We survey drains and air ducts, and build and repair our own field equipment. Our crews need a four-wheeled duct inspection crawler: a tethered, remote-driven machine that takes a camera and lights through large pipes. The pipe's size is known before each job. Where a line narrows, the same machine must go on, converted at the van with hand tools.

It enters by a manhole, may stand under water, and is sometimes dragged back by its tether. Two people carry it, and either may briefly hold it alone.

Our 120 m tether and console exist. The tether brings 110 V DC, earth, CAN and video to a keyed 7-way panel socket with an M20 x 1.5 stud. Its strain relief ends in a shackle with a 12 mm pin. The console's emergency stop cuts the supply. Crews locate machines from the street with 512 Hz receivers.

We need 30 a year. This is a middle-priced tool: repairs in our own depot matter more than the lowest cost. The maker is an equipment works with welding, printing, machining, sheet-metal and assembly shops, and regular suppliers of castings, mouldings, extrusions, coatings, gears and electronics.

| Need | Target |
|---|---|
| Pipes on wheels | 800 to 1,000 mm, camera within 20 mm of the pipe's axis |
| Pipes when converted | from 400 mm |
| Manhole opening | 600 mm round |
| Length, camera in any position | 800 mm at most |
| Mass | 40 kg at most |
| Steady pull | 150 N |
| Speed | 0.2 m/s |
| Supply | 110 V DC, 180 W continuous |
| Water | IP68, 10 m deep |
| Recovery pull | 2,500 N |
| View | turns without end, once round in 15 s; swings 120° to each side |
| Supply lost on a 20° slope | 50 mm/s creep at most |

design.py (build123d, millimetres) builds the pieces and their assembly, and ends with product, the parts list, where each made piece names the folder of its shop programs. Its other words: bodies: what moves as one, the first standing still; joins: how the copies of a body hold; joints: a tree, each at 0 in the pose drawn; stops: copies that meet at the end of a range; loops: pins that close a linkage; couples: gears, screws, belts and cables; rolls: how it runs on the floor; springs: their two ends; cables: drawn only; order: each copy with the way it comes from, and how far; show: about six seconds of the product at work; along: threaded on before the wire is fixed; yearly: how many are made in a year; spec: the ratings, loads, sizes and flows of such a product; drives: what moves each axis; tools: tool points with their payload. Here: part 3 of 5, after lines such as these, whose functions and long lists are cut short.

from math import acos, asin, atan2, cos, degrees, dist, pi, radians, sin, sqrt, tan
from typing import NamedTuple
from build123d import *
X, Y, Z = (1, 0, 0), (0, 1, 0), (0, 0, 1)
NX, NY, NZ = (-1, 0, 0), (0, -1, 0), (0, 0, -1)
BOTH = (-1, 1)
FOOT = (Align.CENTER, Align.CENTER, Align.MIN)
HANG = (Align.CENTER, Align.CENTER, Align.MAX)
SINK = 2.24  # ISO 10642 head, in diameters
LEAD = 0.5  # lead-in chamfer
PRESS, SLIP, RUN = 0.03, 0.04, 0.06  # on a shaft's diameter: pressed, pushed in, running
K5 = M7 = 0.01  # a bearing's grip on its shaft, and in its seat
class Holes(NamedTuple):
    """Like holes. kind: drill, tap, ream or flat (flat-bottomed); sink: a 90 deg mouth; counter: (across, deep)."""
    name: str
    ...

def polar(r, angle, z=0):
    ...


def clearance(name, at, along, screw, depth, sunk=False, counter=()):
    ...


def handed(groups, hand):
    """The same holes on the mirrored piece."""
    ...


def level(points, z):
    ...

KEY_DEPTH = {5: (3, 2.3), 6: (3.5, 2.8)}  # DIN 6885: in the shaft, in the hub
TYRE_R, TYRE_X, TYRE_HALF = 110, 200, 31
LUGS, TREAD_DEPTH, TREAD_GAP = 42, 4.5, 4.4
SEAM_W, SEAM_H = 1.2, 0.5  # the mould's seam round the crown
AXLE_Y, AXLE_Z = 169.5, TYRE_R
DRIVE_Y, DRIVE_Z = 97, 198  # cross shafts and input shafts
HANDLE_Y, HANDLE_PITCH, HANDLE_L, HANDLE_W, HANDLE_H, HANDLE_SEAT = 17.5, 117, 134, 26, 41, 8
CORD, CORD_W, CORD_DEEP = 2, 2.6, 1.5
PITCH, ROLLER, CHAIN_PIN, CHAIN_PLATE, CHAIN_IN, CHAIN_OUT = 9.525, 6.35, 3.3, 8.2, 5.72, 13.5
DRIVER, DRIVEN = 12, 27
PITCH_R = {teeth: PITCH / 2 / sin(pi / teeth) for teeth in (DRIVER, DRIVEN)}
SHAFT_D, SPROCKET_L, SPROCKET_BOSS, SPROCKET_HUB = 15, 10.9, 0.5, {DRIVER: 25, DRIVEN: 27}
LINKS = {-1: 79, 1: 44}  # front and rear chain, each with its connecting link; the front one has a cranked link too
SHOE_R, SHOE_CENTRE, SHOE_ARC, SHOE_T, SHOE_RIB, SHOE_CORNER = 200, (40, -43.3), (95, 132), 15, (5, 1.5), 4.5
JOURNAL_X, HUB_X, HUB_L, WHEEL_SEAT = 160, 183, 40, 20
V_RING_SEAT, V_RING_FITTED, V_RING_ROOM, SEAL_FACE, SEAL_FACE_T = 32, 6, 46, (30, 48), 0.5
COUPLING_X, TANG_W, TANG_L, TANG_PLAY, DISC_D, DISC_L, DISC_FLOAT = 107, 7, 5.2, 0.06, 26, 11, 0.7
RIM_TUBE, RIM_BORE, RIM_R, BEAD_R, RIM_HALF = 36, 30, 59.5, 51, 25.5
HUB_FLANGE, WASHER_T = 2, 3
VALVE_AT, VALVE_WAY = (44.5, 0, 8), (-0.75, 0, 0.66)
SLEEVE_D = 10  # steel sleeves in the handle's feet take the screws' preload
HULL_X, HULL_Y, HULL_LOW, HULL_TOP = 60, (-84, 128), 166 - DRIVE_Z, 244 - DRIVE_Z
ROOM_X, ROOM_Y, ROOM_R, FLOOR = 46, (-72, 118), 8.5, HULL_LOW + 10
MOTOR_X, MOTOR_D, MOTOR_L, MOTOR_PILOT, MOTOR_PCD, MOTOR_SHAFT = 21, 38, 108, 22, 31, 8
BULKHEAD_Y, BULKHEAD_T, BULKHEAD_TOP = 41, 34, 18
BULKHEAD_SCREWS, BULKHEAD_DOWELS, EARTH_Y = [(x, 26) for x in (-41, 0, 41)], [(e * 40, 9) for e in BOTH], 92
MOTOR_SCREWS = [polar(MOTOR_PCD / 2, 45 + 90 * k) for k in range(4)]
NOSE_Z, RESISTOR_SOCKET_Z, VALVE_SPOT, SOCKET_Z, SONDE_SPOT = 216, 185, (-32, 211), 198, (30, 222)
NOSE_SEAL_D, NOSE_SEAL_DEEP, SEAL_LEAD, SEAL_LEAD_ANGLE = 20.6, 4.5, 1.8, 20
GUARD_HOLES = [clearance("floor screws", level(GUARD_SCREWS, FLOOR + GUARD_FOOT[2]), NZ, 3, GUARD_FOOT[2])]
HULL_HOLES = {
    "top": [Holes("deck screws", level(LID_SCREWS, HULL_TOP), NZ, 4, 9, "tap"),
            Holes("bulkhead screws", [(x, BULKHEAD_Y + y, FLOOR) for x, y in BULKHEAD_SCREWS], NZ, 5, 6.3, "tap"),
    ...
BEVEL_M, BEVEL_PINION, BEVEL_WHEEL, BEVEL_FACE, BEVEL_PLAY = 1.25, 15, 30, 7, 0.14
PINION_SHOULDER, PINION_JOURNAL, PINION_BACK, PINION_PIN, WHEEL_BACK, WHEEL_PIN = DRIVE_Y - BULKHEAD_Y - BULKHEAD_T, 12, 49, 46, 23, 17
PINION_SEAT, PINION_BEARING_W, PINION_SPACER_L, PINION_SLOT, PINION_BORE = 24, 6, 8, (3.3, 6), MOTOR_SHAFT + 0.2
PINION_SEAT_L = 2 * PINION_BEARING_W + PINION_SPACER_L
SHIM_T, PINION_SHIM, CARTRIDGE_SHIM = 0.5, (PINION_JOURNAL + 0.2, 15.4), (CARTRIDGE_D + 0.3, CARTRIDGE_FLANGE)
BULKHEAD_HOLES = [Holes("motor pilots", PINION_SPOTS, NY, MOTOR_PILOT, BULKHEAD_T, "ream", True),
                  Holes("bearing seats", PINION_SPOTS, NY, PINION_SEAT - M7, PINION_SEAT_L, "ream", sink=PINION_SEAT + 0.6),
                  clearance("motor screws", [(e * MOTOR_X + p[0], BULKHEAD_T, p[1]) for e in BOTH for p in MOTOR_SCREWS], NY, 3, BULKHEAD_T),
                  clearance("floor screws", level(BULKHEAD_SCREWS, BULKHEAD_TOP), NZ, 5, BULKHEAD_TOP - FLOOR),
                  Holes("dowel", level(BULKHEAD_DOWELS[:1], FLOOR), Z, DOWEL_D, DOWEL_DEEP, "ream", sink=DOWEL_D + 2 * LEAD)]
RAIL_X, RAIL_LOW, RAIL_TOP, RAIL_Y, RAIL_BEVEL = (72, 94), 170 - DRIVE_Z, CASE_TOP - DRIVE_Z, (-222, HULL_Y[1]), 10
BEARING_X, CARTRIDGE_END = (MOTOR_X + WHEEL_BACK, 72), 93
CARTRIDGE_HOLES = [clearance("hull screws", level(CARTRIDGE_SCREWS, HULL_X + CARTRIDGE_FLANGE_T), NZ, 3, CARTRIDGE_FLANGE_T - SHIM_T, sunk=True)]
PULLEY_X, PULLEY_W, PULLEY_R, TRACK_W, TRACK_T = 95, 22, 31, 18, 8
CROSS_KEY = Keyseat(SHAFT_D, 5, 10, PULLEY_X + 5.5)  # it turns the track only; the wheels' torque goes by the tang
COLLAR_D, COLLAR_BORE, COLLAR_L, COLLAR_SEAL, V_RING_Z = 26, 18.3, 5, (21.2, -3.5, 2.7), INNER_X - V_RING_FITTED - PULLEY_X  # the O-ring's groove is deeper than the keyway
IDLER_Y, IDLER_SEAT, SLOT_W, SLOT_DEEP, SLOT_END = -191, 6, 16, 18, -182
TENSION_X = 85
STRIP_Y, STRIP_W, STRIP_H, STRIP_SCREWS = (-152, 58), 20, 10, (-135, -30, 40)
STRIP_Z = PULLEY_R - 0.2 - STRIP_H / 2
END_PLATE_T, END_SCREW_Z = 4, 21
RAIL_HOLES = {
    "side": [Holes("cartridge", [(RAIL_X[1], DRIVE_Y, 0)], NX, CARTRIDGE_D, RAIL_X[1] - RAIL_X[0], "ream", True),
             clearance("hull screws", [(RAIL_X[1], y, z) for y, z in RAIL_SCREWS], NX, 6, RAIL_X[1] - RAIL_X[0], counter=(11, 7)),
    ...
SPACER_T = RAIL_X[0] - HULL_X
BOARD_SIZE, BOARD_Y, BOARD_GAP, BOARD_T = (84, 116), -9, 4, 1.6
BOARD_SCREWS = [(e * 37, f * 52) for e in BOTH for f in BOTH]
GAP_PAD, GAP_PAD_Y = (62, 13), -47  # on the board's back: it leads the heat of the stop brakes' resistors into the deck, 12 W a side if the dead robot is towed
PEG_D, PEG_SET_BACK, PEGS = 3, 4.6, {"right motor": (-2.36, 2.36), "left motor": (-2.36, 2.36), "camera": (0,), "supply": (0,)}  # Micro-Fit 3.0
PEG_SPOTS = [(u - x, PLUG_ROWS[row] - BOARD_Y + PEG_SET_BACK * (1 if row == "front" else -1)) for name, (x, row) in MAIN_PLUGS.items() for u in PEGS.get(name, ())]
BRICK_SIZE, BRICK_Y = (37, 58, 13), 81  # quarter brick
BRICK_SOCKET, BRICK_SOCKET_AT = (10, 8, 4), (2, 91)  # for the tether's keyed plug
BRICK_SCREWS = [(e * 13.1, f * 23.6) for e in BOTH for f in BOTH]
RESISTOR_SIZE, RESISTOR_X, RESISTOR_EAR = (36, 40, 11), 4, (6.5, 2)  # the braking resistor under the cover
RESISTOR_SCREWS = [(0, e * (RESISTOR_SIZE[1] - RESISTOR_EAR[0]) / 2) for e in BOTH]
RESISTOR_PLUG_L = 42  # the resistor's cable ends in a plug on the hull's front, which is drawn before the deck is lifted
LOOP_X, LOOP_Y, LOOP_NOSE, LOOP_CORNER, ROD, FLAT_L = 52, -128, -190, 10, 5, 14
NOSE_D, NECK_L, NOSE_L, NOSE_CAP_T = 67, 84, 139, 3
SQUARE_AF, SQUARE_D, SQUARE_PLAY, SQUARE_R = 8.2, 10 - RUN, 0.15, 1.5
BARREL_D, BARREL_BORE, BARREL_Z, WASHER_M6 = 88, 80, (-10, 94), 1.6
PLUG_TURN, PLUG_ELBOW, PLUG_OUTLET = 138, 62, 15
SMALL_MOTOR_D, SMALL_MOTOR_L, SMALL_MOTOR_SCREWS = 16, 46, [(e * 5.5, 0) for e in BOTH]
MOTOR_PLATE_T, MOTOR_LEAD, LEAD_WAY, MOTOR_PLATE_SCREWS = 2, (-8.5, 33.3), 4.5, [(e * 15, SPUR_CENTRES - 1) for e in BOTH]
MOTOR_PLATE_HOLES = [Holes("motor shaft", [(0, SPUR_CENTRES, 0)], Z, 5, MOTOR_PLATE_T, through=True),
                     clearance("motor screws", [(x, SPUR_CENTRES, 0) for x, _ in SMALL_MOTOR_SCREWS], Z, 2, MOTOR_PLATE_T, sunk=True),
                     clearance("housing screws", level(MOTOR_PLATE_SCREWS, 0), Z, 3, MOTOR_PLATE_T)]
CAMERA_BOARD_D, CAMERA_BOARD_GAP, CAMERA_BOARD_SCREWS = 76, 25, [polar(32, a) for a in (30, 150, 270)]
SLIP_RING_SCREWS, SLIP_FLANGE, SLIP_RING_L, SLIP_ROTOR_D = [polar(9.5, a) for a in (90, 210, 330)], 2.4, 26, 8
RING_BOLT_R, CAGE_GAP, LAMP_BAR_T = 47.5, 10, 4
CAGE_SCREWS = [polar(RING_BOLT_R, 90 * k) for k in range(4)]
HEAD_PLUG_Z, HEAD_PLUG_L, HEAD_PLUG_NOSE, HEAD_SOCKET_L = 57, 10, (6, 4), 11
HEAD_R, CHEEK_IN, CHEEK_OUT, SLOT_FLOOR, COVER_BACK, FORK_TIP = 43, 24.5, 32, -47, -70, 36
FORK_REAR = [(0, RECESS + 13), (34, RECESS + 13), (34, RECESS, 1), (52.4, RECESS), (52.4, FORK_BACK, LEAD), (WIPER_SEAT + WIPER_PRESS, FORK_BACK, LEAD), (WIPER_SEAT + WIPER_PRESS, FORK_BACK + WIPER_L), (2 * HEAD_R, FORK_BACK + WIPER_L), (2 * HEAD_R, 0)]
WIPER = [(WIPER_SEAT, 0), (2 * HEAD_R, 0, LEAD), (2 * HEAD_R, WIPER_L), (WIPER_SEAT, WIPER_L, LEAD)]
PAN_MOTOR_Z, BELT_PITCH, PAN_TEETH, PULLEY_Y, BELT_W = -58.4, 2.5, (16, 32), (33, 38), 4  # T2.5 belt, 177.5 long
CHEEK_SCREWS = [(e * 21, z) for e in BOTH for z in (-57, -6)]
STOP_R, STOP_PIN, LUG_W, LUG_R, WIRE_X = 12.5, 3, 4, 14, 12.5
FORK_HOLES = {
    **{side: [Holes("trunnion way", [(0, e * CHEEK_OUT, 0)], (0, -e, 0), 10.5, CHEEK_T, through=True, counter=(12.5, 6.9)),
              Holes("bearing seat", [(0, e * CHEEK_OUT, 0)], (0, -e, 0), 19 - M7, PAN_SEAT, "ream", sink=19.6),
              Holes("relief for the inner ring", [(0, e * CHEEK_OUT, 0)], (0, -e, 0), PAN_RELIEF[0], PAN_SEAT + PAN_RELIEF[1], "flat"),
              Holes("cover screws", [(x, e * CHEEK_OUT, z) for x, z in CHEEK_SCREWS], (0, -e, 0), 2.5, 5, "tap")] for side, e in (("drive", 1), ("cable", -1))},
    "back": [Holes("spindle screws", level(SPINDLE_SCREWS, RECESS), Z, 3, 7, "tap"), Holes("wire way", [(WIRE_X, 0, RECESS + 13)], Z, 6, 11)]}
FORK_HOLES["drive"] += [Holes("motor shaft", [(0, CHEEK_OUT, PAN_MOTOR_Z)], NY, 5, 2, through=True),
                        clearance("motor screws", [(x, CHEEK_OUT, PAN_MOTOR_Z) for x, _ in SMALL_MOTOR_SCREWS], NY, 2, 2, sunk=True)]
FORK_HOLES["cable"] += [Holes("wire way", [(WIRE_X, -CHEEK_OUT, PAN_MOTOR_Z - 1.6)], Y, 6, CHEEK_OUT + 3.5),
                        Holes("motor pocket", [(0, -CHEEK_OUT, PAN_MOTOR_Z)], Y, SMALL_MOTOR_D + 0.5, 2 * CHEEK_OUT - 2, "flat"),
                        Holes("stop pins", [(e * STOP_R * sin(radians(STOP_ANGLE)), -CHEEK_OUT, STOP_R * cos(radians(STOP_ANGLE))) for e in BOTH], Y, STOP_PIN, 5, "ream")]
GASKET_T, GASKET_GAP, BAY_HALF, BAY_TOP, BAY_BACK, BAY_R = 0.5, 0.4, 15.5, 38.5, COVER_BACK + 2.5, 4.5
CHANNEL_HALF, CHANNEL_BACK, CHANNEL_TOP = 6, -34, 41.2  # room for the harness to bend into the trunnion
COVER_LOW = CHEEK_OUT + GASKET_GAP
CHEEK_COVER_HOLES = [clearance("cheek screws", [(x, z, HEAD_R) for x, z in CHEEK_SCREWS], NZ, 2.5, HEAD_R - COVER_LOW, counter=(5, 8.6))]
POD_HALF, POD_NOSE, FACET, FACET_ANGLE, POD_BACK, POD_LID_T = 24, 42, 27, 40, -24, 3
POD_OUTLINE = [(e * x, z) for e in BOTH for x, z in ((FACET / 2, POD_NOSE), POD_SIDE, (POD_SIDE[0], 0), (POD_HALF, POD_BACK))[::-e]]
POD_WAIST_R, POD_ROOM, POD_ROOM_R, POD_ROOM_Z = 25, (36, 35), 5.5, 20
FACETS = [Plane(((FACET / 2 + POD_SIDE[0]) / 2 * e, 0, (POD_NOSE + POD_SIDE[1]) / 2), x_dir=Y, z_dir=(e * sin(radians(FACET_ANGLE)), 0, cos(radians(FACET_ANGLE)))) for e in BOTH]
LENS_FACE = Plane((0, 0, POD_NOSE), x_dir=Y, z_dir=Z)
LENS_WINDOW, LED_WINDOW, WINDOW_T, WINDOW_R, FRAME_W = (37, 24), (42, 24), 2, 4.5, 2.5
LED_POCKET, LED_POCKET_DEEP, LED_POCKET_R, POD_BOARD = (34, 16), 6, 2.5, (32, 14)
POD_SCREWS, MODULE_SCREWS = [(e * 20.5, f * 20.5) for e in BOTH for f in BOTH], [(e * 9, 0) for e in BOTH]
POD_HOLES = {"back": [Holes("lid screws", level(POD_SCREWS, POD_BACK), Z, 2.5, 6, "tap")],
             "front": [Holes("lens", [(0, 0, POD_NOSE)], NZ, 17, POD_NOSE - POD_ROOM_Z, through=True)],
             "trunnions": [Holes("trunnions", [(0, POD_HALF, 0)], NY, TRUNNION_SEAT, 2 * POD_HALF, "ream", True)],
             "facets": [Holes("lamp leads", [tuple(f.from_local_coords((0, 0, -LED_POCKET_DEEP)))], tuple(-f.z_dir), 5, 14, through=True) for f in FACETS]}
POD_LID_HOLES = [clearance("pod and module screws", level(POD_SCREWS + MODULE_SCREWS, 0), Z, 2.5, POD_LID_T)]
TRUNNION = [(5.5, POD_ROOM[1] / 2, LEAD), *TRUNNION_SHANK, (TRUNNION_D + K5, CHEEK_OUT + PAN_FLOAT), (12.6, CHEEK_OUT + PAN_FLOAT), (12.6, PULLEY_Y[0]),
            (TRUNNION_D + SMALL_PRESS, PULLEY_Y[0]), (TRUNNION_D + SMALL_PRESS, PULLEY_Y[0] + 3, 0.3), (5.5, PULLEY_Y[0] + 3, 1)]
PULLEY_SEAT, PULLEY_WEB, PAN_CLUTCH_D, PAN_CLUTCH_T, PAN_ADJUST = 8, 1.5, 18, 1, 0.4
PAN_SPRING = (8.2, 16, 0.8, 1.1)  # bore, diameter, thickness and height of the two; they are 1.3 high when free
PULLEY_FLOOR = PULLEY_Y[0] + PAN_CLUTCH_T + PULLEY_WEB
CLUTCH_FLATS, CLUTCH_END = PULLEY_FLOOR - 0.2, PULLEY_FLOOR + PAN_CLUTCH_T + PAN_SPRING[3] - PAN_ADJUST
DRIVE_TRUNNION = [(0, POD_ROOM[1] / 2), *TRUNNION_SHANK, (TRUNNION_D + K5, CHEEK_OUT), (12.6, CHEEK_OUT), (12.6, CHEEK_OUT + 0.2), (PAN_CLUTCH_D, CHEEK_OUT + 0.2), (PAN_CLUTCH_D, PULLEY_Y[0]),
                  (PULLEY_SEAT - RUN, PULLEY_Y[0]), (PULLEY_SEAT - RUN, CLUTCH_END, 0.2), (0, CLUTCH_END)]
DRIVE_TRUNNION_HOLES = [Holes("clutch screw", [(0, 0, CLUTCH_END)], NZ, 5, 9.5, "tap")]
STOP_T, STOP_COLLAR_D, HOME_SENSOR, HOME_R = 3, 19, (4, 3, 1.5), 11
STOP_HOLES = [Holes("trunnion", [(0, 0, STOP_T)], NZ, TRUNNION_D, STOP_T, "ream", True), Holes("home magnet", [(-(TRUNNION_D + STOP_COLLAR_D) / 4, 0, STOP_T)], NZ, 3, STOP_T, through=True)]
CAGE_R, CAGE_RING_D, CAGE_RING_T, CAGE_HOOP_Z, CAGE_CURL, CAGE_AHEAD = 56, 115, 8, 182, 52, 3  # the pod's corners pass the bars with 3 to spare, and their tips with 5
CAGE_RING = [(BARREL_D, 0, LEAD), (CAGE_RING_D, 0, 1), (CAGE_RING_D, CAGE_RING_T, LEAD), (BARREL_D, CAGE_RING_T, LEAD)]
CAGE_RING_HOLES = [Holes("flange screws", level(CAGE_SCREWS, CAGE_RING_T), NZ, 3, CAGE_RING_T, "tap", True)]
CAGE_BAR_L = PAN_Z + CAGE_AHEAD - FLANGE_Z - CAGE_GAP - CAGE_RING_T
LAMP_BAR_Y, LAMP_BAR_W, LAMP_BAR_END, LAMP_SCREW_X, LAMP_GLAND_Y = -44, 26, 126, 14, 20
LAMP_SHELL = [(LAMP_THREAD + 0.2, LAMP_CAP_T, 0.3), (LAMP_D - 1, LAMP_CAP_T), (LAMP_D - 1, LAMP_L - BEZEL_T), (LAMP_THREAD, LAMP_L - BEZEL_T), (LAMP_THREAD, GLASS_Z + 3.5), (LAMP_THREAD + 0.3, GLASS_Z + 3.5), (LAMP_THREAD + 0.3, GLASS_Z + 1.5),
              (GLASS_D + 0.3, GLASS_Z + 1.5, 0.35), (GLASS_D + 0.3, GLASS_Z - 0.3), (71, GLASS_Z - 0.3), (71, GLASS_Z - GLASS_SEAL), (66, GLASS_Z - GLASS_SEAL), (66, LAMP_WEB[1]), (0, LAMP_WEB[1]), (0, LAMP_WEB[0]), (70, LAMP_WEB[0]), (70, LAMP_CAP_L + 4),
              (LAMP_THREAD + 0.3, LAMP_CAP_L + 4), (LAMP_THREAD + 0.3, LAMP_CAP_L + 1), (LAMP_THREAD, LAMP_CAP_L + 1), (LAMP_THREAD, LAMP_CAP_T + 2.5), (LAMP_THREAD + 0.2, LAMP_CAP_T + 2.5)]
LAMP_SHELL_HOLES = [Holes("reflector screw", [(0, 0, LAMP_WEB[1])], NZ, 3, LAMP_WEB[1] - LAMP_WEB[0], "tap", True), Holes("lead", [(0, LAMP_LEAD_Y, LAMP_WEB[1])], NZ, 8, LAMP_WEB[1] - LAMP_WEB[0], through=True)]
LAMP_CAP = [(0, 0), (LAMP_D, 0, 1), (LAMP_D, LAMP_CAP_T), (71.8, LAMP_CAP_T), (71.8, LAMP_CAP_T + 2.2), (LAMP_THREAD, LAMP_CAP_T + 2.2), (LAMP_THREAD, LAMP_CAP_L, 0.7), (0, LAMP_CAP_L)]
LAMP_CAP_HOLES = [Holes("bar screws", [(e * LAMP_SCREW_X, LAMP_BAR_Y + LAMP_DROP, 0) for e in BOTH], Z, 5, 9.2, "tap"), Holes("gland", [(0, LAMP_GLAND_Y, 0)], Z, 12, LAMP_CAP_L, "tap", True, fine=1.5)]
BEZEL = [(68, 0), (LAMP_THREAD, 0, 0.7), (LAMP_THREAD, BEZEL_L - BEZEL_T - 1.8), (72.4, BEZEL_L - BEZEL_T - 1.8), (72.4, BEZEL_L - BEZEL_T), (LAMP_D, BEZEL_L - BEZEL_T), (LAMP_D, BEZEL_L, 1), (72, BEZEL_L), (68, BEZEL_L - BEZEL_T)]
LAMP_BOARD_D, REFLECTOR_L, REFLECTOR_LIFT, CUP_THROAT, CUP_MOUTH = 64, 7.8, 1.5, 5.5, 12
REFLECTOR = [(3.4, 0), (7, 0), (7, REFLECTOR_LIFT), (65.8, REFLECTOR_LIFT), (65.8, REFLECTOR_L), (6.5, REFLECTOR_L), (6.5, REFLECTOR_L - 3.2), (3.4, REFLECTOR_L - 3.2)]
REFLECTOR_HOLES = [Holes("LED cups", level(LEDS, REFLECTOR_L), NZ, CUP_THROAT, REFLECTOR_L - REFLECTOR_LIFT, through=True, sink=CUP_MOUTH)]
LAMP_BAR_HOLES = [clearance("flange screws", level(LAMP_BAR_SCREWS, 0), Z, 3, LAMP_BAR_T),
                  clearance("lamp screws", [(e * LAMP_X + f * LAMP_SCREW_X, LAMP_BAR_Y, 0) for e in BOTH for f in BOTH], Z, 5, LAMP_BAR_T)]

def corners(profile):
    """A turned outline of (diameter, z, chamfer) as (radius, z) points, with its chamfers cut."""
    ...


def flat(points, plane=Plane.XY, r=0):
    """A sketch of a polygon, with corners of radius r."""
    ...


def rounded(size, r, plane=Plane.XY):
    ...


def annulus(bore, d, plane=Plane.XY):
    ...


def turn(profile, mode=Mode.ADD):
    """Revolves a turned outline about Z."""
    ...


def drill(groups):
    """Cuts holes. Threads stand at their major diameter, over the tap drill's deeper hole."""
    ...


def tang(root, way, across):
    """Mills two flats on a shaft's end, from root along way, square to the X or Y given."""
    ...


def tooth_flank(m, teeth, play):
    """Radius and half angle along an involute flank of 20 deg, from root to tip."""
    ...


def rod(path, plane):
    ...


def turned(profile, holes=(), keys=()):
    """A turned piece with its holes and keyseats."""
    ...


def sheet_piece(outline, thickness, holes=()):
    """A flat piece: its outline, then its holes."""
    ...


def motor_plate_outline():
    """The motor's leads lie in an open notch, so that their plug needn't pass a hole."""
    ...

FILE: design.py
def make_motor_plate():
    return sheet_piece(motor_plate_outline(), MOTOR_PLATE_T, MOTOR_PLATE_HOLES)


def make_fork():
    with BuildPart() as fork:
        with BuildSketch(Plane.XZ):
            with BuildLine():
                rear = Polyline((0, FORK_TIP), *corners([(0, 0), *FORK_REAR, (0, 0)])[1:-1])
                nose = CenterArc((0, 0), HEAD_R, 0, degrees(asin(FORK_TIP / HEAD_R)))
                Line(nose @ 1, rear @ 0)
            make_face()
        revolve(axis=Axis.Z)
        with Locations((0, 0, SLOT_FLOOR)):
            Box(3 * HEAD_R, 2 * CHEEK_IN, 3 * HEAD_R, align=FOOT, mode=Mode.SUBTRACT)
        with Locations(*((0, e * (CHEEK_OUT + HEAD_R / 2), COVER_BACK) for e in BOTH)):
            Box(3 * HEAD_R, HEAD_R, 3 * HEAD_R, align=FOOT, mode=Mode.SUBTRACT)
        for holes in FORK_HOLES.values():
            drill(holes)
    return fork.part


def make_wiper_ring():
    return turned(WIPER)


def tongue(half, back, r=0):
    """A plan with a round front about the pan axis and a square back."""
    with BuildSketch() as plan:
        Circle(half)
        Rectangle(2 * half, -back, align=(Align.CENTER, Align.MAX))
        if r:
            fillet(plan.vertices().group_by(Axis.Y)[0], r)
    return plan.sketch


def make_cheek_cover():
    with BuildPart() as cover:
        with BuildSketch():
            with BuildLine():
                crown = CenterArc((0, 0), HEAD_R, 0, 90)
                Polyline(crown @ 1, (0, COVER_BACK + 0.2), (HEAD_R, COVER_BACK + 0.2), crown @ 0)
            make_face()
        revolve(axis=Axis.Y)
        split(bisect_by=Plane.XY.offset(COVER_LOW))
        extrude(tongue(BAY_HALF, BAY_BACK, BAY_R), BAY_TOP, mode=Mode.SUBTRACT)
        extrude(tongue(CHANNEL_HALF, CHANNEL_BACK, BAY_R), CHANNEL_TOP, mode=Mode.SUBTRACT)
        drill(CHEEK_COVER_HOLES)
    return cover.part


def make_cheek_gasket():
    with BuildPart() as gasket:
        extrude(tongue(28, COVER_BACK + 0.5), GASKET_T)
        extrude(tongue(BAY_HALF, BAY_BACK, BAY_R), GASKET_T, mode=Mode.SUBTRACT)
        drill([clearance("cheek screws", level(CHEEK_SCREWS, 0), Z, 2.5, GASKET_T)])
    return gasket.part


def pod_outline():
    with BuildSketch(Plane.XZ) as outline:
        add(flat(POD_OUTLINE))
        fillet([v for v in outline.vertices() if abs(v.Y) < 1], POD_WAIST_R)
    return outline.sketch


def make_pod():
    with BuildPart() as pod:
        extrude(pod_outline(), POD_HALF, both=True)
        extrude(rounded(POD_ROOM, POD_ROOM_R, Plane.XY.offset(POD_BACK)), POD_ROOM_Z - POD_BACK, mode=Mode.SUBTRACT)
        extrude(rounded(LENS_WINDOW, WINDOW_R, LENS_FACE), -WINDOW_T, mode=Mode.SUBTRACT)
        for facet in FACETS:
            extrude(rounded(LED_WINDOW, WINDOW_R, facet), -WINDOW_T, mode=Mode.SUBTRACT)
            extrude(rounded(LED_POCKET, LED_POCKET_R, facet), -LED_POCKET_DEEP, mode=Mode.SUBTRACT)
        for holes in POD_HOLES.values():
            drill(holes)
    return pod.part


def make_pod_lid():
    return sheet_piece(rounded((2 * POD_HALF, 2 * POD_HALF), 2), POD_LID_T, POD_LID_HOLES)


def make_pod_gasket():
    return sheet_piece(rounded((2 * POD_HALF, 2 * POD_HALF), 2), GASKET_T, [POD_LID_HOLES[0]._replace(depth=GASKET_T)])


def pane(size):
    return rounded([v - 2 * FRAME_W for v in size], WINDOW_R - FRAME_W)


def window_frame(size):
    with BuildPart() as frame:
        extrude(rounded([v + 0.3 for v in size], WINDOW_R + 0.15), WINDOW_T)
        extrude(pane([v - 0.3 for v in size]), WINDOW_T, mode=Mode.SUBTRACT)
    return frame.part


def make_lens_frame():
    return window_frame(LENS_WINDOW)


def make_led_frame():
    return window_frame(LED_WINDOW)


def make_trunnion():
    return turned(TRUNNION)


def make_drive_trunnion():
    with BuildPart() as trunnion:
        turn(DRIVE_TRUNNION)
        drill(DRIVE_TRUNNION_HOLES)
        tang(CLUTCH_FLATS, 1, Y)
    return trunnion.part


def make_clutch_washer():
    return sheet_piece(annulus(PAN_SPRING[0], PAN_CLUTCH_D), PAN_CLUTCH_T)


def clutch_plate_outline():
    with BuildSketch() as hole:
        Circle(PAN_SPRING[0] / 2)
        Rectangle(PAN_CLUTCH_D, TANG_W + SQUARE_PLAY, mode=Mode.INTERSECT)
    with BuildSketch() as outline:
        Circle(PAN_CLUTCH_D / 2)
        add(hole.sketch, mode=Mode.SUBTRACT)
    return outline.sketch


def make_clutch_plate():
    return sheet_piece(clutch_plate_outline(), PAN_CLUTCH_T)


def stop_outline():
    with BuildSketch() as outline:
        Circle(STOP_COLLAR_D / 2)
        Rectangle(LUG_R, LUG_W, align=(Align.MIN, Align.CENTER))
    return outline.sketch


def make_stop_collar():
    return sheet_piece(stop_outline(), STOP_T, STOP_HOLES)


def make_cage_ring():
    return turned(CAGE_RING, CAGE_RING_HOLES)


def make_cage_hoop():
    with BuildPart() as hoop:
        Torus(CAGE_R - ROD, ROD / 2)
    return hoop.part


def make_cage_bar():
    with BuildPart() as piece:
        with BuildLine(Plane.XZ) as path:
            Line((0, 0), (0, CAGE_BAR_L))
            CenterArc((-CAGE_R, CAGE_BAR_L), CAGE_R, 0, CAGE_CURL)
        rod(path.line, Plane.XY)
    return piece.part


# ================================================================ floodlights and boards
def lamp_bar_outline():
    with BuildSketch() as outline:
        with Locations((0, LAMP_BAR_Y)):
            RectangleRounded(2 * LAMP_BAR_END, LAMP_BAR_W, 8)
        Circle(BARREL_D / 2 + 0.3, mode=Mode.SUBTRACT)
        with Locations(CAGE_SCREWS[-1]):
            SlotCenterPoint((0, 3), (0, 0), 6.6, mode=Mode.SUBTRACT)
    return outline.sketch


def make_lamp_bar():
    return sheet_piece(lamp_bar_outline(), LAMP_BAR_T, LAMP_BAR_HOLES)


def make_lamp_shell():
    return turned(LAMP_SHELL, LAMP_SHELL_HOLES)


def make_lamp_cap():
    return turned(LAMP_CAP, LAMP_CAP_HOLES)


def make_bezel():
    return turned(BEZEL)


def make_reflector():
    return turned(REFLECTOR, REFLECTOR_HOLES)


def board_holes(*groups):
    return [Holes("screws", level(spots, 0), Z, d, BOARD_T, through=True) for spots, d in groups]


def disc(d):
    with BuildSketch() as outline:
        Circle(d / 2)
    return outline.sketch


def make_main_board():
    return sheet_piece(rounded(BOARD_SIZE, 3), BOARD_T, board_holes((BOARD_SCREWS, 3.2), (PEG_SPOTS, PEG_D)))


def make_camera_board():
    return sheet_piece(disc(CAMERA_BOARD_D), BOARD_T, board_holes((CAMERA_BOARD_SCREWS, 3.2), (SLIP_RING_SCREWS, 2.7), ([(0, 0)], SLIP_ROTOR_D + 1)))


def make_lamp_board():
    return sheet_piece(disc(LAMP_BOARD_D), BOARD_T, board_holes(([(0, 0)], 3.2)))


def make_pod_board():
    return sheet_piece(rounded(POD_BOARD, 2), BOARD_T)


# ================================================================ bought parts, modelled simply
HEADS = {"ISO4762": {2.5: (4.5, 2.5), 3: (5.5, 3), 4: (7, 4), 5: (8.5, 5), 6: (10, 6), 8: (13, 8)}, "ISO7380": {3: (5.7, 1.65), 4: (7.6, 2.2), 5: (9.5, 2.75), 6: (10.5, 3.3)}, "ISO4017": {6: (10, 4), 8: (13, 5.3)}}
BEARINGS = {"6005": (25, 32, 47, 12), "6802": (15, 17.9, 24, 5), "6002": (15, 20.4, 32, 9), "6201": (12, 18.4, 32, 10), "6805": (25, 28.8, 37, 7), "6800": (10, 12.9, 19, 5),
            "6901": (12, 15.5, 24, 6)}


def hexagon(af, z0, z1, mode=Mode.ADD):
    with BuildSketch(Plane.XY.offset(z0)) as sketch:
        RegularPolygon(af / 2, 6, major_radius=False)
    extrude(sketch.sketch, z1 - z0, mode=mode)


def tube(bore, d, length):
    return turned([(bore, 0), (d, 0), (d, length), (bore, length)])


def make_screw(standard, d, length):
    tip = [(0, -length), (d, -length, 0.1 * d)]
    with BuildPart() as screw:
        if standard == "ISO10642":
            turn([*tip, (d, (1 - SINK) * d / 2), (SINK * d, 0), (0, 0)])
            hexagon(0.62 * d, -0.45 * d, 0, Mode.SUBTRACT)
        elif standard == "ISO4026":
            turn([*tip, (d, 0), (0, 0)])
            hexagon(0.5 * d, -0.4 * d, 0, Mode.SUBTRACT)
        else:
            head, high = HEADS[standard][d]
            if standard == "ISO4017":
                hexagon(head, 0, high)
                turn([*tip, (d, 0), (1.2 * head, 0), (1.2 * head, high, 0.1 * head), (0, high)], Mode.INTERSECT)
                turn([*tip, (d, 0), (0, 0)])
            else:
                crown = [(head, high, 0.08 * d)] if standard == "ISO4762" else [(head, 0.15 * high), (0.85 * head, 0.55 * high), (0.5 * head, high)]
                turn([*tip, (d, 0), (head, 0), *crown, (0, high)])
                hexagon((0.8 if standard == "ISO4762" else 0.62) * d, 0.45 * high, high, Mode.SUBTRACT)
    return screw.part


def make_nut(d, af, high, collar=0):
    with BuildPart() as nut:
        hexagon(af, 0, high)
        if collar:
            turn([(0, high), (0.94 * af, high), (0.8 * af, high + collar), (0, high + collar)])
        Cylinder(d / 2, high + collar, align=FOOT, mode=Mode.SUBTRACT)
    return nut.part


def make_ring(size, outer):
    bore, between, d, wide = BEARINGS[size]
    return tube(between + 0.4, d, wide) if outer else tube(bore, between, wide)


def make_o_ring(bore, cord):
    with BuildPart() as ring:
        Torus((bore + cord) / 2, cord / 2)
    return ring.part


def make_lip_seal(shaft, d):
    """Two lips, back to back: one against the water, one against the gas or grease inside."""
    half = [(shaft, 1.3), (shaft + 2.6, 0.3), (shaft + 3.4, 2.7), (d - 3, 2.7), (d - 3, 0), (d, 0, 0.4)]
    return turned([*half, *((p[0], 7 - p[1], *p[2:]) for p in half[::-1]), (shaft + 1, 3.5)])


def make_key(w, length):
    with BuildPart() as key:
        with BuildSketch():
            SlotOverall(length, w)
        extrude(amount=w)
    return key.part


def make_pin(d, length):
    return turned([(0, 0), (d, 0, 0.1 * d), (d, length, 0.1 * d), (0, length)])


def make_spring_pin(d, length):
    with BuildPart() as pin:
        turn([(0.6 * d, 0), (d + 2 * PRESS, 0, 0.3), (d + 2 * PRESS, length, 0.3), (0.6 * d, length)])
        Box(d, 0.4, length, align=(Align.MIN, Align.CENTER, Align.MIN), mode=Mode.SUBTRACT)
    return pin.part


def make_gland():
    with BuildPart() as gland:
        turn([(0, -8), (12, -8), (12, 5.5), (16.7, 5.5), (16.7, 16), (12, 22), (0, 22)])
        hexagon(15, 0, 3.5)
        drill([Holes("cable", [(0, 0, 22)], NZ, 6.5, 30, through=True)])
    return gland.part


def make_socket():
    """Keyed panel socket, M20 x 1.5."""
    with BuildPart() as socket:
        turn([(0, -8), (20, -8), (20, 0), (21, 0), (21, 18, LEAD), (16, 18), (16, 6), (0, 6)])
        hexagon(24, 0, 4)
        with Locations((8, 0, 6)):
            Box(2, 2, 12, align=FOOT)
    return socket.part


def make_plug():
    with BuildPart() as plug:
        turn([(21, 4.5), (28, 4.5, 1), (28, 24, 1), (22, 24), (22, PLUG_ELBOW + 11, 3), (0, PLUG_ELBOW + 11), (0, 18), (21, 18)])
        with Locations(Plane((0, 0, PLUG_ELBOW), z_dir=X)):
            Cone(9, 7, PLUG_OUTLET, align=FOOT)
        drill([Holes("cable", [(PLUG_OUTLET, 0, PLUG_ELBOW)], NX, 9.2, PLUG_OUTLET, "flat")])
    return plug.part


def make_gap_pad():
    """As fitted; it is 4.5 thick when free."""
    return sheet_piece(rounded(GAP_PAD, 1), BOARD_GAP)


def make_resistor_socket():
    """Keyed M12 panel socket, IEC 61076-2-101."""
    with BuildPart() as socket:
        turn([(0, -8), (12, -8), (12, 14, LEAD), (8.3, 14), (8.3, 6), (0, 6)])
        hexagon(16, 0, 4)
        with Locations((4, 0, 6)):
            Box(1.2, 1.2, 8, align=FOOT)
    return socket.part


def make_resistor_plug():
    return turned([(12, 5), (15, 5, LEAD), (15, 17, LEAD), (13.5, 17), (13.5, RESISTOR_PLUG_L - 9), (7, RESISTOR_PLUG_L), (4.2, RESISTOR_PLUG_L), (4.2, 20), (0, 20), (0, 14), (12, 14)])


def make_head_plug():
    d, long = HEAD_PLUG_NOSE
    return turned([(0, 0), (SLIP_ROTOR_D, 0, LEAD), (SLIP_ROTOR_D, HEAD_PLUG_L), (d, HEAD_PLUG_L), (d, HEAD_PLUG_L + long, 0.3), (0, HEAD_PLUG_L + long)])


def make_head_socket():
    d, long = HEAD_PLUG_NOSE
    return turned([(d, 0), (SLIP_ROTOR_D, 0, 0.3), (SLIP_ROTOR_D, HEAD_SOCKET_L, LEAD), (0, HEAD_SOCKET_L), (0, long + 1), (d, long + 1)])


def make_v_ring():
    """Its body is 1 under the seat's size, and its lip stands 0.6 into the face that it runs on."""
    return turned([(V_RING_SEAT + more, z) for more, z in ((-1, 0), (8, 0), (7, 2.8), (2.5, 3.4), (10.5, V_RING_FITTED - 0.2), (9.5, V_RING_FITTED + 0.6), (7.5, V_RING_FITTED + 0.6), (-1, 4.5))])


def make_nose_gland():
    return turned([(9.2, -17), (40, -17), (40, -13), (32, -13), (32, -0.5, LEAD), (9.2, -0.5)])


def make_fill_valve():
    with BuildPart() as valve:
        turn([(0, -9), (8, -9), (8, 0), (9.5, 0), (9.5, 14, 1), (0, 14)])
        hexagon(11, 0, 4)
    return valve.part


def make_sonde():
    """Its coil stands in the open behind the hull, along the duct; the leads go in through its stud."""
    return turned([(0, -8), (12, -8), (12, 0), (22, 0), (22, 56, 2), (0, 56)])


def make_disc_springs(bore, d, t, high, count):
    """DIN 2093, as fitted; a pair meets at the rim, in the plane z = 0."""
    cone = [(bore, high / count), (d, t), (d, 0), (bore, high / count - t)]
    return turned(cone if count == 1 else [cone[3], *cone[:2], *((a, -z) for a, z in (cone[1], cone[0], cone[3])), (d - 2, 0)])


def make_cord(line):
    with BuildPart() as cord:
        path = line.wire()
        with BuildSketch(Plane(path @ 0, z_dir=path % 0)):
            Circle(CORD / 2)
        sweep(path=path)
    return cord.part


def make_converter():
    with BuildPart() as brick:
        Box(*BRICK_SIZE, align=FOOT)
        with Locations((BRICK_SOCKET_AT[0], BRICK_Y - BRICK_SOCKET_AT[1], BRICK_SIZE[2])):
            Box(*BRICK_SOCKET, align=FOOT)
        drill([clearance("screws", level(BRICK_SCREWS, 0), Z, 3, BRICK_SIZE[2])])
    return brick.part


TERMINAL_T, TERMINAL_L = 0.8, 14


def make_earth_terminal():
    with BuildPart() as terminal:
        with BuildSketch():
            Circle(4)
            Rectangle(3, TERMINAL_L - 5, align=(Align.CENTER, Align.MIN))
            Circle(2.15, mode=Mode.SUBTRACT)
        extrude(amount=TERMINAL_T)
        with Locations((0, TERMINAL_L - 3.5, 1.8)):
            Cylinder(1.8, 7, rotation=(90, 0, 0))
    return terminal.part


def make_resistor():
    with BuildPart() as resistor:
        extrude(rounded(RESISTOR_SIZE[:2], 4), RESISTOR_EAR[1])
        Box(RESISTOR_SIZE[0], RESISTOR_SIZE[1] - 2 * RESISTOR_EAR[0], RESISTOR_SIZE[2], align=FOOT)
        drill([clearance("screws", level(RESISTOR_SCREWS, 0), Z, 3, RESISTOR_EAR[1])])
    return resistor.part


def make_handle():
    end, grip = HANDLE_L / 2, 42
    with BuildPart() as handle:
        extrude(flat([(-end, 0), (end, 0), (end, 17), (end - 16, HANDLE_H), (16 - end, HANDLE_H), (-end, 17)], Plane.YZ, 1.5), HANDLE_W / 2, both=True)
        extrude(flat([(-grip - 2, -10), (grip + 2, -10), (grip, HANDLE_H - 8), (-grip, HANDLE_H - 8)], Plane.YZ, 4), HANDLE_W, both=True, mode=Mode.SUBTRACT)
        extrude(flat([(-HANDLE_W / 2, -5), (HANDLE_W / 2, -5), (HANDLE_W / 2 - 2.5, HANDLE_H), (2.5 - HANDLE_W / 2, HANDLE_H)], Plane.XZ, 2), HANDLE_L, both=True, mode=Mode.INTERSECT)
        drill([Holes("sleeves", [(0, e * HANDLE_PITCH / 2, HANDLE_H) for e in BOTH], NZ, SLEEVE_D + 0.1, HANDLE_H, through=True, counter=(13, HANDLE_H - HANDLE_SEAT))])
    return handle.part


def gearmotor(d, length, head, shaft, screws, thread, deep):
    """The case lies below z = 0; the output runs in it."""
    with BuildPart() as case:
        turn([(0, -length), (d - 1, -length, 1), (d - 1, -head), (d, -head), (d, 0, 0.3), (shaft + 0.1, 0), (shaft + 0.1, -8), (0, -8)])
        drill([Holes("screws", level(screws, 0), NZ, thread, deep, "flat")])
        if d == MOTOR_D:
            turn([(shaft + 0.1, 0), (MOTOR_PILOT - SLIP, 0), (MOTOR_PILOT - SLIP, 3, LEAD), (shaft + 0.1, 3)])
    return case.part


def make_drive_motor():
    return gearmotor(MOTOR_D, MOTOR_L, 36, MOTOR_SHAFT, MOTOR_SCREWS, 3, 8)


def make_drive_output():
    pin = DRIVE_Y - PINION_PIN - BULKHEAD_Y
    return turned([(0, -8), (MOTOR_SHAFT, -8), (MOTOR_SHAFT, 21, LEAD), (0, 21)], [Holes("pin", [(0, MOTOR_SHAFT / 2, pin)], NY, 3, MOTOR_SHAFT, through=True)])


def make_head_motor():
    return gearmotor(SMALL_MOTOR_D, SMALL_MOTOR_L, 20, 3, SMALL_MOTOR_SCREWS, 2, 4)


def make_head_output(length):
    with BuildPart() as shaft:
        turn([(0, -8), (3, -8), (3, length, 0.3), (0, length)])
        with Locations((1, 0, 3)):
            Box(1, 3, length, align=(Align.MIN, Align.CENTER, Align.MIN), mode=Mode.SUBTRACT)
    return shaft.part

def bevel_teeth(teeth, mate, bore, hub):
    """The toothed cone, and behind it the turned outline hub."""
    cone, r = atan2(teeth, mate), BEVEL_M * teeth / 2
    virtual, reach = r / cos(cone), r / sin(cone)
    toe = 1 - BEVEL_FACE / reach
    heel = lambda out, side=0: Vector(r + out * cos(cone), side, reach * cos(cone) - out * sin(cone))
    flank = [(q * cos(a) - virtual, q * sin(a)) for q, a in tooth_flank(BEVEL_M, teeth / cos(cone), BEVEL_PLAY)]
    flank = [(-1.5 * BEVEL_M, flank[0][1]), *flank[1:]]
    outline = [heel(u, -v) for u, v in flank] + [heel(u, v) for u, v in flank[::-1]]
    tooth = Solid.make_loft([Wire.make_polygon([p * f for p in outline]) for f in (toe + 0.005, 0.995)], ruled=True)
    root, rim = heel(-1.25 * BEVEL_M), heel(-2 * BEVEL_M)
    turn([(bore, toe * rim.Z), (2 * toe * rim.X, toe * rim.Z), (2 * toe * root.X, toe * root.Z), (2 * root.X, root.Z), (2 * rim.X, rim.Z), (hub[0][0], rim.Z + 1), *hub, (bore, hub[-1][1])])
    with PolarLocations(0, teeth, 180 / teeth):
        add(tooth)


def make_bevel_pinion():
    seated = PINION_SHOULDER + PINION_SEAT_L
    with BuildPart() as pinion:
        bevel_teeth(BEVEL_PINION, BEVEL_WHEEL, PINION_BORE, [(15, PINION_SHOULDER - SHIM_T), (PINION_JOURNAL + K5, PINION_SHOULDER - SHIM_T), (PINION_JOURNAL + K5, seated), (PINION_JOURNAL - 0.2, seated + LEAD), (PINION_JOURNAL - 0.2, PINION_BACK, LEAD)])
        with Locations((0, 0, PINION_BACK)):
            Box(PINION_SLOT[0], 2 * PINION_JOURNAL, PINION_SLOT[1], align=HANG, mode=Mode.SUBTRACT)
    return pinion.part


def make_bevel_wheel():
    with BuildPart() as wheel:
        bevel_teeth(BEVEL_WHEEL, BEVEL_PINION, SHAFT_D, [(24, WHEEL_BACK - 1), (SHAFT_D + 4, WHEEL_BACK - 1), (SHAFT_D + 4, WHEEL_BACK)])
        drill([Holes("pin", [(12, 0, WHEEL_PIN)], NX, 4, 24, through=True)])
    return wheel.part


def chain_run(end):
    """A chain's pins as (y, z), and the turn of its axle that seats the rollers. The shoe lies outside the chain, so its radius is negative."""
    wheels = [((DRIVE_Y, DRIVE_Z), PITCH_R[DRIVER]), ((end * AXLE_Y, AXLE_Z), PITCH_R[DRIVEN])] + [(SHOE_CENTRE, -SHOE_R - ROLLER / 2)] * (end < 0)
    on = lambda wheel, heading: Vector(wheel[0]) + polar(wheel[1], heading - 90)
    pairs = list(zip(wheels, wheels[1:] + wheels[:1]))
    headings = [degrees(atan2(b[1] - a[1], b[0] - a[0]) + asin((ra - rb) / dist(a, b))) for (a, ra), (b, rb) in pairs]
    steps = [2 * degrees(asin(PITCH / 2 / r)) for _, r in wheels]
    wraps = [(headings[k] - headings[k - 1]) / step % abs(360 / step) for k, step in enumerate(steps)]
    runs = [(on(a, heading), on(b, heading)) for (a, b), heading in zip(pairs, headings)]
    pitch = sum((b - a).length for a, b in runs) / (LINKS[end] - sum(wraps))
    pins, seats, ahead = [], [], (180 - headings[-1]) / steps[0] % 1  # in pitches, to the next pin
    for k, (a, b) in enumerate(runs):
        seats.append(headings[k - 1] + ahead * steps[k] - 180)
        for count, spot in ((wraps[k], lambda t: on(wheels[k], headings[k - 1] + t * steps[k])), ((b - a).length / pitch, lambda t: a + (b - a).normalized() * t * pitch)):
            while ahead < count:
                pins.append(tuple(spot(ahead))[:2])
                ahead += 1
            ahead -= count
    return pins, seats[1] % steps[1]


def make_chain(end):
    """Its runs are straight, without their sag, and the connecting link is like the others."""
    pins = chain_run(end)[0]
    with BuildPart() as chain:
        with BuildSketch(Plane.XY.offset(CHAIN_IN / 2)) as plates:
            for a, b in zip(pins, pins[1:] + pins[:1]):
                with Locations(Location(((a[0] + b[0]) / 2, (a[1] + b[1]) / 2), degrees(atan2(b[1] - a[1], b[0] - a[0])))):
                    Rectangle(dist(a, b), 0.7 * CHAIN_PLATE)
            with Locations(*pins):
                Circle(CHAIN_PLATE / 2)
        extrude(amount=2.6)  # inner and outer plates as one
        mirror(about=Plane.XY)
        with Locations(*pins):
            Cylinder(ROLLER / 2, CHAIN_IN + 1)
            Cylinder(CHAIN_PIN / 2, CHAIN_OUT)
    return chain.part


def make_track():
    with BuildPart() as track:
        with BuildSketch():
            SlotCenterToCenter(DRIVE_Y - IDLER_Y, 2 * (PULLEY_R + TRACK_T))
        extrude(amount=TRACK_W / 2, both=True)
        fillet(track.edges().group_by(Axis.Z)[0] + track.edges().group_by(Axis.Z)[-1], 4)
        with BuildSketch():
            SlotCenterToCenter(DRIVE_Y - IDLER_Y, 2 * PULLEY_R)
        extrude(amount=TRACK_W, both=True, mode=Mode.SUBTRACT)
    return track.part


def pulley_r(teeth):
    return teeth * BELT_PITCH / 2 / pi - 0.25


def pan_pulley(teeth, bore, flat_at=0, clutch=False):
    with BuildPart() as pulley:
        with BuildSketch():
            Circle(pulley_r(teeth))
            with PolarLocations(pulley_r(teeth), teeth):
                Rectangle(1.5, 1.2, mode=Mode.SUBTRACT)
            Circle(bore / 2, mode=Mode.SUBTRACT)
            if flat_at:
                with Locations((flat_at + 0.5, 0)):
                    Rectangle(1, bore)
        extrude(amount=PULLEY_Y[1] - PULLEY_Y[0])
        if clutch:
            Cylinder(PAN_CLUTCH_D / 2 + 0.5, PAN_CLUTCH_T, align=FOOT, mode=Mode.SUBTRACT)
            with Locations((0, 0, PAN_CLUTCH_T + PULLEY_WEB)):
                Cylinder(PAN_CLUTCH_D / 2 + 0.5, PULLEY_Y[1] - PULLEY_FLOOR, align=FOOT, mode=Mode.SUBTRACT)
    return pulley.part


def make_pan_belt():
    """Its teeth are left off."""
    with BuildPart() as belt:
        for more, mode in ((0.6, Mode.ADD), (0, Mode.SUBTRACT)):
            small, large = (pulley_r(n) + more for n in PAN_TEETH)
            a = degrees(acos((small - large) / -PAN_MOTOR_Z))
            with BuildSketch():
                with BuildLine():
                    front, rear = CenterArc((0, 0), large, -a, 2 * a), CenterArc((PAN_MOTOR_Z, 0), small, a, 360 - 2 * a)
                    Line(front @ 1, rear @ 0)
                    Line(rear @ 1, front @ 0)
                make_face()
            extrude(amount=BELT_W, dir=Z, mode=mode)
    return belt.part


def make_slip_ring():
    return turned([(0, SLIP_RING_L), (12.5, SLIP_RING_L), (12.5, SLIP_FLANGE), (24, SLIP_FLANGE), (24, 0), (SLIP_ROTOR_D + 0.1, 0), (SLIP_ROTOR_D + 0.1, 6), (0, 6)], [Holes("screws", SLIP_RING_SCREWS, Z, 2.8, SLIP_FLANGE, through=True)])


def make_slip_rotor():
    return turned([(0, -14), (SLIP_ROTOR_D - RUN, -14, LEAD), (SLIP_ROTOR_D - RUN, 6), (0, 6)])


def make_zoom_module():
    with BuildPart() as module:
        extrude(rounded((30, 27), 4), 42)
        turn([(0, 42), (16, 42), (16, 62, LEAD), (13, 62), (11, 61), (0, 61)])
        drill([Holes("screws", level(MODULE_SCREWS, 0), Z, 2.5, 6, "flat")])
    return module.part


def make_rim():
    air = [(RIM_TUBE / 2, 1.5), (41, 1.5), (45, 17), (49, 19), (49.5, 25), (53, 27.5), (57.5, 28), (RIM_R, 27)]
    tyre = [(RIM_R, RIM_HALF), (53, RIM_HALF), (BEAD_R, 24), (BEAD_R, 18), (46.3, 16), (42.3, 0), (RIM_TUBE / 2, 0)]
    with BuildPart() as rim:
        with BuildSketch(Plane.XZ) as half:
            add(flat(air + tyre))
            fillet([v for v in half.vertices() if any(dist((v.X, v.Y), p) < 0.01 for p in air[1:-1])], 2)
            mirror(about=Plane.XZ)
        revolve(axis=Axis.Z)
        turn([(RIM_BORE, HUB_X + HUB_FLANGE - TYRE_X), (RIM_TUBE, HUB_X + HUB_FLANGE - TYRE_X), (RIM_TUBE, HUB_X + HUB_L - TYRE_X), (RIM_BORE, HUB_X + HUB_L - TYRE_X)])
        with Locations(Plane(VALVE_AT, z_dir=VALVE_WAY)):
            Cylinder(3.5, 16, mode=Mode.SUBTRACT)
    return rim.part


def tyre_section(crown, shoulder):
    """The tyre's section out to a tread of that radius."""
    with BuildSketch(Plane.XZ) as section:
        with BuildLine():
            Polyline((BEAD_R + 4, 18), (BEAD_R, 18), (BEAD_R, 24), (53, RIM_HALF), (RIM_R + 0.5, RIM_HALF))
            ThreePointArc((RIM_R + 0.5, RIM_HALF), (78, TYRE_HALF - 0.6), (90, TYRE_HALF - 0.6))
            Polyline((90, TYRE_HALF - 0.6), (91, TYRE_HALF), (92, TYRE_HALF - 0.6), shoulder)
            tread = TangentArc((crown, 0), shoulder, tangent=(0, 1))
            Line(tread @ 0, (99, 0))
            ThreePointArc((99, 0), (89, 23.5), (BEAD_R + 4, 18))
        make_face()
        mirror(about=Plane.XZ)
    return section.sketch


def make_tyre():
    gap = [(1.2, 0), (11, 0.3), (14.5, 2.2), (TYRE_HALF + 1, 2.6)]  # a groove's middle line: across the tread, round it
    with BuildPart() as grooves:
        extrude(flat([(u, v - TREAD_GAP / 2 - u / 30) for u, v in gap] + [(u, v + TREAD_GAP / 2 + u / 30) for u, v in gap[::-1]], Plane((93, 0, 0), x_dir=Z, z_dir=X)), 20)
        revolve(flat([(0, -5), (TYRE_R - TREAD_DEPTH, -5), (TYRE_R - TREAD_DEPTH, 9), (TYRE_R - TREAD_DEPTH - 5.5, 23), (93, 33), (0, 33)], Plane.XZ), Axis.Z, mode=Mode.SUBTRACT)
    with BuildPart() as tyre:
        revolve(tyre_section(TYRE_R - SEAM_H, (TYRE_R - 9, TYRE_HALF - 3.5)), Axis.Z)
        turn([(2 * r, e * SEAM_W / 2) for r, e in ((TYRE_R - 2 * SEAM_H, -1), (TYRE_R, -1), (TYRE_R, 1), (TYRE_R - 2 * SEAM_H, 1))])
        with Locations(*(Rot(0, 0, 360 / LUGS * (k + e / 4)) * Rot(90 - 90 * e, 0, 0) for k in range(LUGS) for e in BOTH)):
            add(grooves.part, mode=Mode.SUBTRACT)
    return tyre.part


def make_tyre_valve():
    return turned([(0, -6), (7, -6), (7, 8), (6, 8), (6, 12), (8, 12), (8, 22, 1), (0, 22)])


# ================================================================ where the copies go, in the order of assembly
# Fixing screws, top pivot bolts, nose, plunger and locknut are set in medium threadlocker, which also seals the threads that open into a housing.
# The milled ends of the housings' bars are bedded in flange sealant; bevel gears, couplings, clutches and the lift's pivots are greased. These films aren't drawn
PLACES, BODIES, JOINS, STANDARD = {}, {"frame": []}, [], {}
REACH = 300  # how far off a piece starts on its way in
SIDES = {-1: "right", 1: "left"}
ENDS = {-1: "front", 1: "rear"}
SCREW_NAMES = {"ISO4762": "Cap screw", "ISO10642": "Countersunk screw", "ISO7380": "Button screw", "ISO4017": "Hex bolt", "ISO4026": "Set screw"}


def aim(at, z, x=None):
    return Plane(at, x_dir=x, z_dir=z).location


def across(s, x, y, z, turned_by=0):
    """A place on side s with its Z outward and its X up."""
    return Pos(s * x, y, z) * Rot(turned_by, 0, 0) * aim((0, 0, 0), (s, 0, 0), Z)


def upright(x, y=0, z=0):
    """A place with its X along the robot and its Y up."""
    return aim((x, y, z), X, Y)


def point(place, at=(0, 0, 0)):
    return [round(v, 3) for v in (place * Pos(*at)).position]


def way(place, direction=Z):
    return [round(v, 5) for v in (place * Pos(*direction)).position - place.position]


class Bench:
    """A sub-assembly: its steps, and the body that its copies belong to unless another is named."""

    def __init__(self, name, body="frame"):
        self.name, self.body, self.steps = name, body, []

    def copy(self, piece, place, body=None):
        PLACES.setdefault(piece, []).append(place)
        name = f"{piece}-{len(PLACES[piece])}"
        BODIES.setdefault(body or self.body, []).append(name)
        return name

    def step(self, names, source, travel=REACH, **more):
        self.steps.append({"put": names, **({"from": source, "travel": travel} if source and self.steps else {}), **more})

    def put(self, piece, place, source=Z, body=None, join=(), **more):
        """source: the way it comes from, in its own coordinates. join: (kind, copy, ...)."""
        name = self.copy(piece, place, body)
        self.step([name], source and way(place, source), **more)
        JOINS.extend([name, other, join[0]] for other in join[1:])
        return name

    def add(self, bench, source, travel=REACH):
        self.steps.append({"group": bench.name, "steps": bench.steps})
        self.step(["@" + bench.name], list(source), travel)

    def fasten(self, standard, d, length, places, body=None):
        piece = f"{SCREW_NAMES[standard]} M{d}x{length}"
        STANDARD[piece] = f"{standard} M{d}x{length}"
        names = [self.copy(piece, place, body) for place in places]
        self.step(names, way(places[0]))
        return names

    def screws(self, standard, d, length, place, holes, body=None):
        seat = Vector(holes.along) * (holes.counter[1] if holes.counter else 0)
        return self.fasten(standard, d, length, [place * aim(Vector(p) + seat, -Vector(holes.along)) for p in holes.at], body)

    def o_ring(self, bore, cord, place, source=Z, body=None):
        STANDARD[f"O-ring {bore}x{cord}"] = f"ORING {bore}x{cord}"
        return self.put(f"O-ring {bore}x{cord}", place, source, body)

    def key(self, seat, shaft, body=None):
        return self.put(f"Key {seat.w}x{seat.length}", shaft * aim((seat.shaft / 2 - KEY_DEPTH[seat.w][0], 0, seat.z), X, Z), body=body)

    def dowels(self, length, place, holes, seat, sunk):
        """Presses dowels so deep into their holes."""
        STANDARD[f"Pin {holes.d}x{length}"] = f"ISO2338 {holes.d}x{length}"
        return [self.put(f"Pin {holes.d}x{length}", place * aim(Vector(p) + Vector(holes.along) * sunk, -Vector(holes.along)), join=("press", seat)) for p in holes.at]

    def bearing(self, size, place, source, seat, turning):
        """Fits a bearing, and gives its inner ring, which belongs to the body named turning. seat: what its outer ring is pressed into, or None where it slides in."""
        rings = [self.copy(f"Bearing {size} outer ring", place), self.copy(f"Bearing {size} inner ring", place, turning)]
        STANDARD.update({f"Bearing {size} {ring} ring": f"BEARING {size}" for ring in ("outer", "inner")})
        self.step(rings, way(place, source))
        if seat:
            JOINS.append([rings[0], seat, "press"])
        return rings[1]


def up(z):
    return Pos(0, 0, z)


FLIP = Rot(180, 0, 0)
robot = Bench("robot")
PART = {}  # copies that the joints, couples and drives name

# ---- tractor
HULL = up(DRIVE_Z)
hull = robot.put("Hull", HULL)
motors = Bench("motor pack")
BULKHEAD = HULL * Pos(0, BULKHEAD_Y)
bulkhead = motors.put("Motor bulkhead", BULKHEAD)
for s, side in SIDES.items():
    at, turning = aim((s * MOTOR_X, DRIVE_Y, DRIVE_Z), NY, (s, 0, 0)), f"{side} motor"
    # The bearings are pressed on by their inner rings, with the pinion on the anvil. A sleeve that clears the teeth then presses the set in by outer rings and spacer
    b = Bench(f"{side} pinion set")
    PART[side, "pinion"] = b.put("Bevel pinion", at, body=turning)
    b.put("Pinion shim", at * up(PINION_SHOULDER - SHIM_T), body=turning)
    rings = [b.bearing("6901", at * up(PINION_SHOULDER), Z, bulkhead, turning)]
    b.put("Pinion spacer", at * up(PINION_SHOULDER + PINION_BEARING_W))
    rings += [b.bearing("6901", at * up(PINION_SHOULDER + PINION_SEAT_L - PINION_BEARING_W), Z, bulkhead, turning)]
    JOINS += [[ring, PART[side, "pinion"], "press"] for ring in rings]
    motors.add(b, Y)
    b, at = Bench(f"{side} motor set"), aim((s * MOTOR_X, BULKHEAD_Y, DRIVE_Z), Y, X)
    PART[side, "motor"] = [b.copy("Drive gearmotor", at), b.copy("Drive gearmotor output", at, turning)]
    b.step(PART[side, "motor"], None)
    b.put("Spring pin 3x12", aim((s * MOTOR_X, DRIVE_Y - PINION_PIN, DRIVE_Z - PINION_JOURNAL / 2), Z), body=turning, join=("press", PART[side, "motor"][1]))
    motors.add(b, NY)
motors.screws("ISO4762", 3, 40, BULKHEAD, BULKHEAD_HOLES[2])
robot.dowels(12, HULL, HULL_HOLES["top"][2], hull, 6.5)
robot.add(motors, Z)
robot.screws("ISO4762", 5, 45, BULKHEAD, BULKHEAD_HOLES[3])
EARTH = HULL * Pos(0, EARTH_Y, FLOOR)
robot.put("Earth terminal", EARTH)
robot.fasten("ISO4762", 4, 6, [EARTH * up(TERMINAL_T)])

for s, side in SIDES.items():
    out, axis, turning = (s, 0, 0), across(s, 0, DRIVE_Y, DRIVE_Z), f"{side} cross shaft"
    b = Bench(f"{side} cartridge")
    cartridge = b.put("Cartridge", axis)
    # The outer bearing is pressed on the shaft first, and goes into the cartridge by its outer ring. The inner one is pressed by both rings at once, with the shaft's end on the anvil
    shaft_set = Bench(f"{side} cross shaft set")
    shaft = shaft_set.put("Cross shaft", axis, body=turning)
    rings = [shaft_set.bearing("6002", axis * up(BEARING_X[1]), NZ, cartridge, turning)]
    b.add(shaft_set, out)
    rings += [b.bearing("6002", axis * up(BEARING_X[0]), NZ, cartridge, turning)]
    JOINS += [[ring, shaft, "press"] for ring in rings]
    b.put("Lip seal 18x32", axis * up(PULLEY_X - COLLAR_L - 8), join=("press", cartridge))
    b.put("Cartridge shim", axis * up(HULL_X), NZ)
    b.o_ring(37, 2, axis * up(55.35), NZ)
    PART[side, "bevel"] = b.put("Bevel wheel", axis * up(MOTOR_X), NZ, turning)
    b.put("Pin 4x24", axis * aim((-12, 0, MOTOR_X + WHEEL_PIN), X), body=turning, join=("press", PART[side, "bevel"], shaft))
    robot.add(b, out)
    robot.screws("ISO10642", 3, 16, axis, CARTRIDGE_HOLES[0])
    robot.put("Rail spacer", upright(s * (HULL_X + SPACER_T / 2) - SPACER_T / 2, 0, DRIVE_Z), (0, 0, s))
    rail_copy = robot.put(f"Rail {side}", HULL, out)
    robot.screws("ISO4762", 6, 35, HULL, handed(RAIL_HOLES["side"], s)[1])
    robot.dowels(12, HULL, handed(RAIL_HOLES["top"], s)[-1], rail_copy, 6.5)
    at = HULL * Pos(s * (RAIL_X[1] + STRIP_W / 2) - STRIP_W / 2, 0, STRIP_Z)
    robot.put("Wear strip", at, out)
    robot.fasten("ISO4762", 4, 30, [across(s, RAIL_X[1] + STRIP_W, y, DRIVE_Z + STRIP_Z) for y in STRIP_SCREWS])
    robot.key(CROSS_KEY, axis, turning)
    b, at = Bench(f"{side} track wheel set", turning), axis * up(PULLEY_X)
    PART[side, "track wheel"] = b.put("Track wheel", at)
    b.o_ring(18, 2, at * up(COLLAR_SEAL[1] + COLLAR_SEAL[2] / 2), NZ)
    b.put("V-ring", at * up(V_RING_Z), join=("press", PART[side, "track wheel"]))
    robot.add(b, out)
    robot.fasten("ISO4026", 5, 10, [axis * aim((-(SHAFT_D - SLIP) / 2 - 10, 0, CROSS_KEY.z), NX)], turning)
    robot.put("Coupling disc", axis * up(COUPLING_X + DISC_FLOAT), body=turning)
    b, axis = Bench(f"{side} idler set", f"{side} idler"), across(s, 0, IDLER_Y, DRIVE_Z, 90)
    PART[side, "idler"] = b.put("Idler", axis * up(PULLEY_X))
    ring = b.bearing("6201", axis * up(PULLEY_X + IDLER_SEAT), Z, PART[side, "idler"], "frame")
    b.put("Idler stub", axis * up(RAIL_X[1] - SLOT_DEEP), NZ, "frame", ("press", ring))
    b.put("Washer M6 large", axis * up(PULLEY_X + IDLER_SEAT + 10), body="frame")
    b.fasten("ISO7380", 6, 10, [axis * up(PULLEY_X + IDLER_SEAT + 10 + WASHER_M6)], "frame")
    robot.add(b, out)
    at = aim((0, RAIL_Y[0] - END_PLATE_T * (s < 0), DRIVE_Z), (0, -s, 0), out)
    robot.put("End plate", at, (0, 0, s))
    for d, length, z in ((6, 16, END_SCREW_Z), (8, 45, 0)):
        robot.fasten("ISO4762", d, length, [aim((s * TENSION_X, RAIL_Y[0] - END_PLATE_T, DRIVE_Z + z), NY)])
    PART[side, "track"] = robot.put("Track", upright(s * (PULLEY_X + PULLEY_W / 2), (DRIVE_Y + IDLER_Y) / 2, DRIVE_Z), None, in_place="wound")

robot.put("Gear cover", HULL)
robot.screws("ISO4762", 3, 8, HULL, GUARD_HOLES[0])

NOSE_AT, RESISTOR_SOCKET = (aim((0, HULL_Y[0], z), NY, X) for z in (NOSE_Z, RESISTOR_SOCKET_Z))
b = Bench("nose set")
b.put("Nose", NOSE_AT)
b.o_ring(17, 2, NOSE_AT * up(-(SEAL_LEAD + NOSE_SEAL_DEEP) / 2), NZ)
cap = Bench("nose cap set")
cap.put("Nose cap", NOSE_AT * up(NOSE_L))
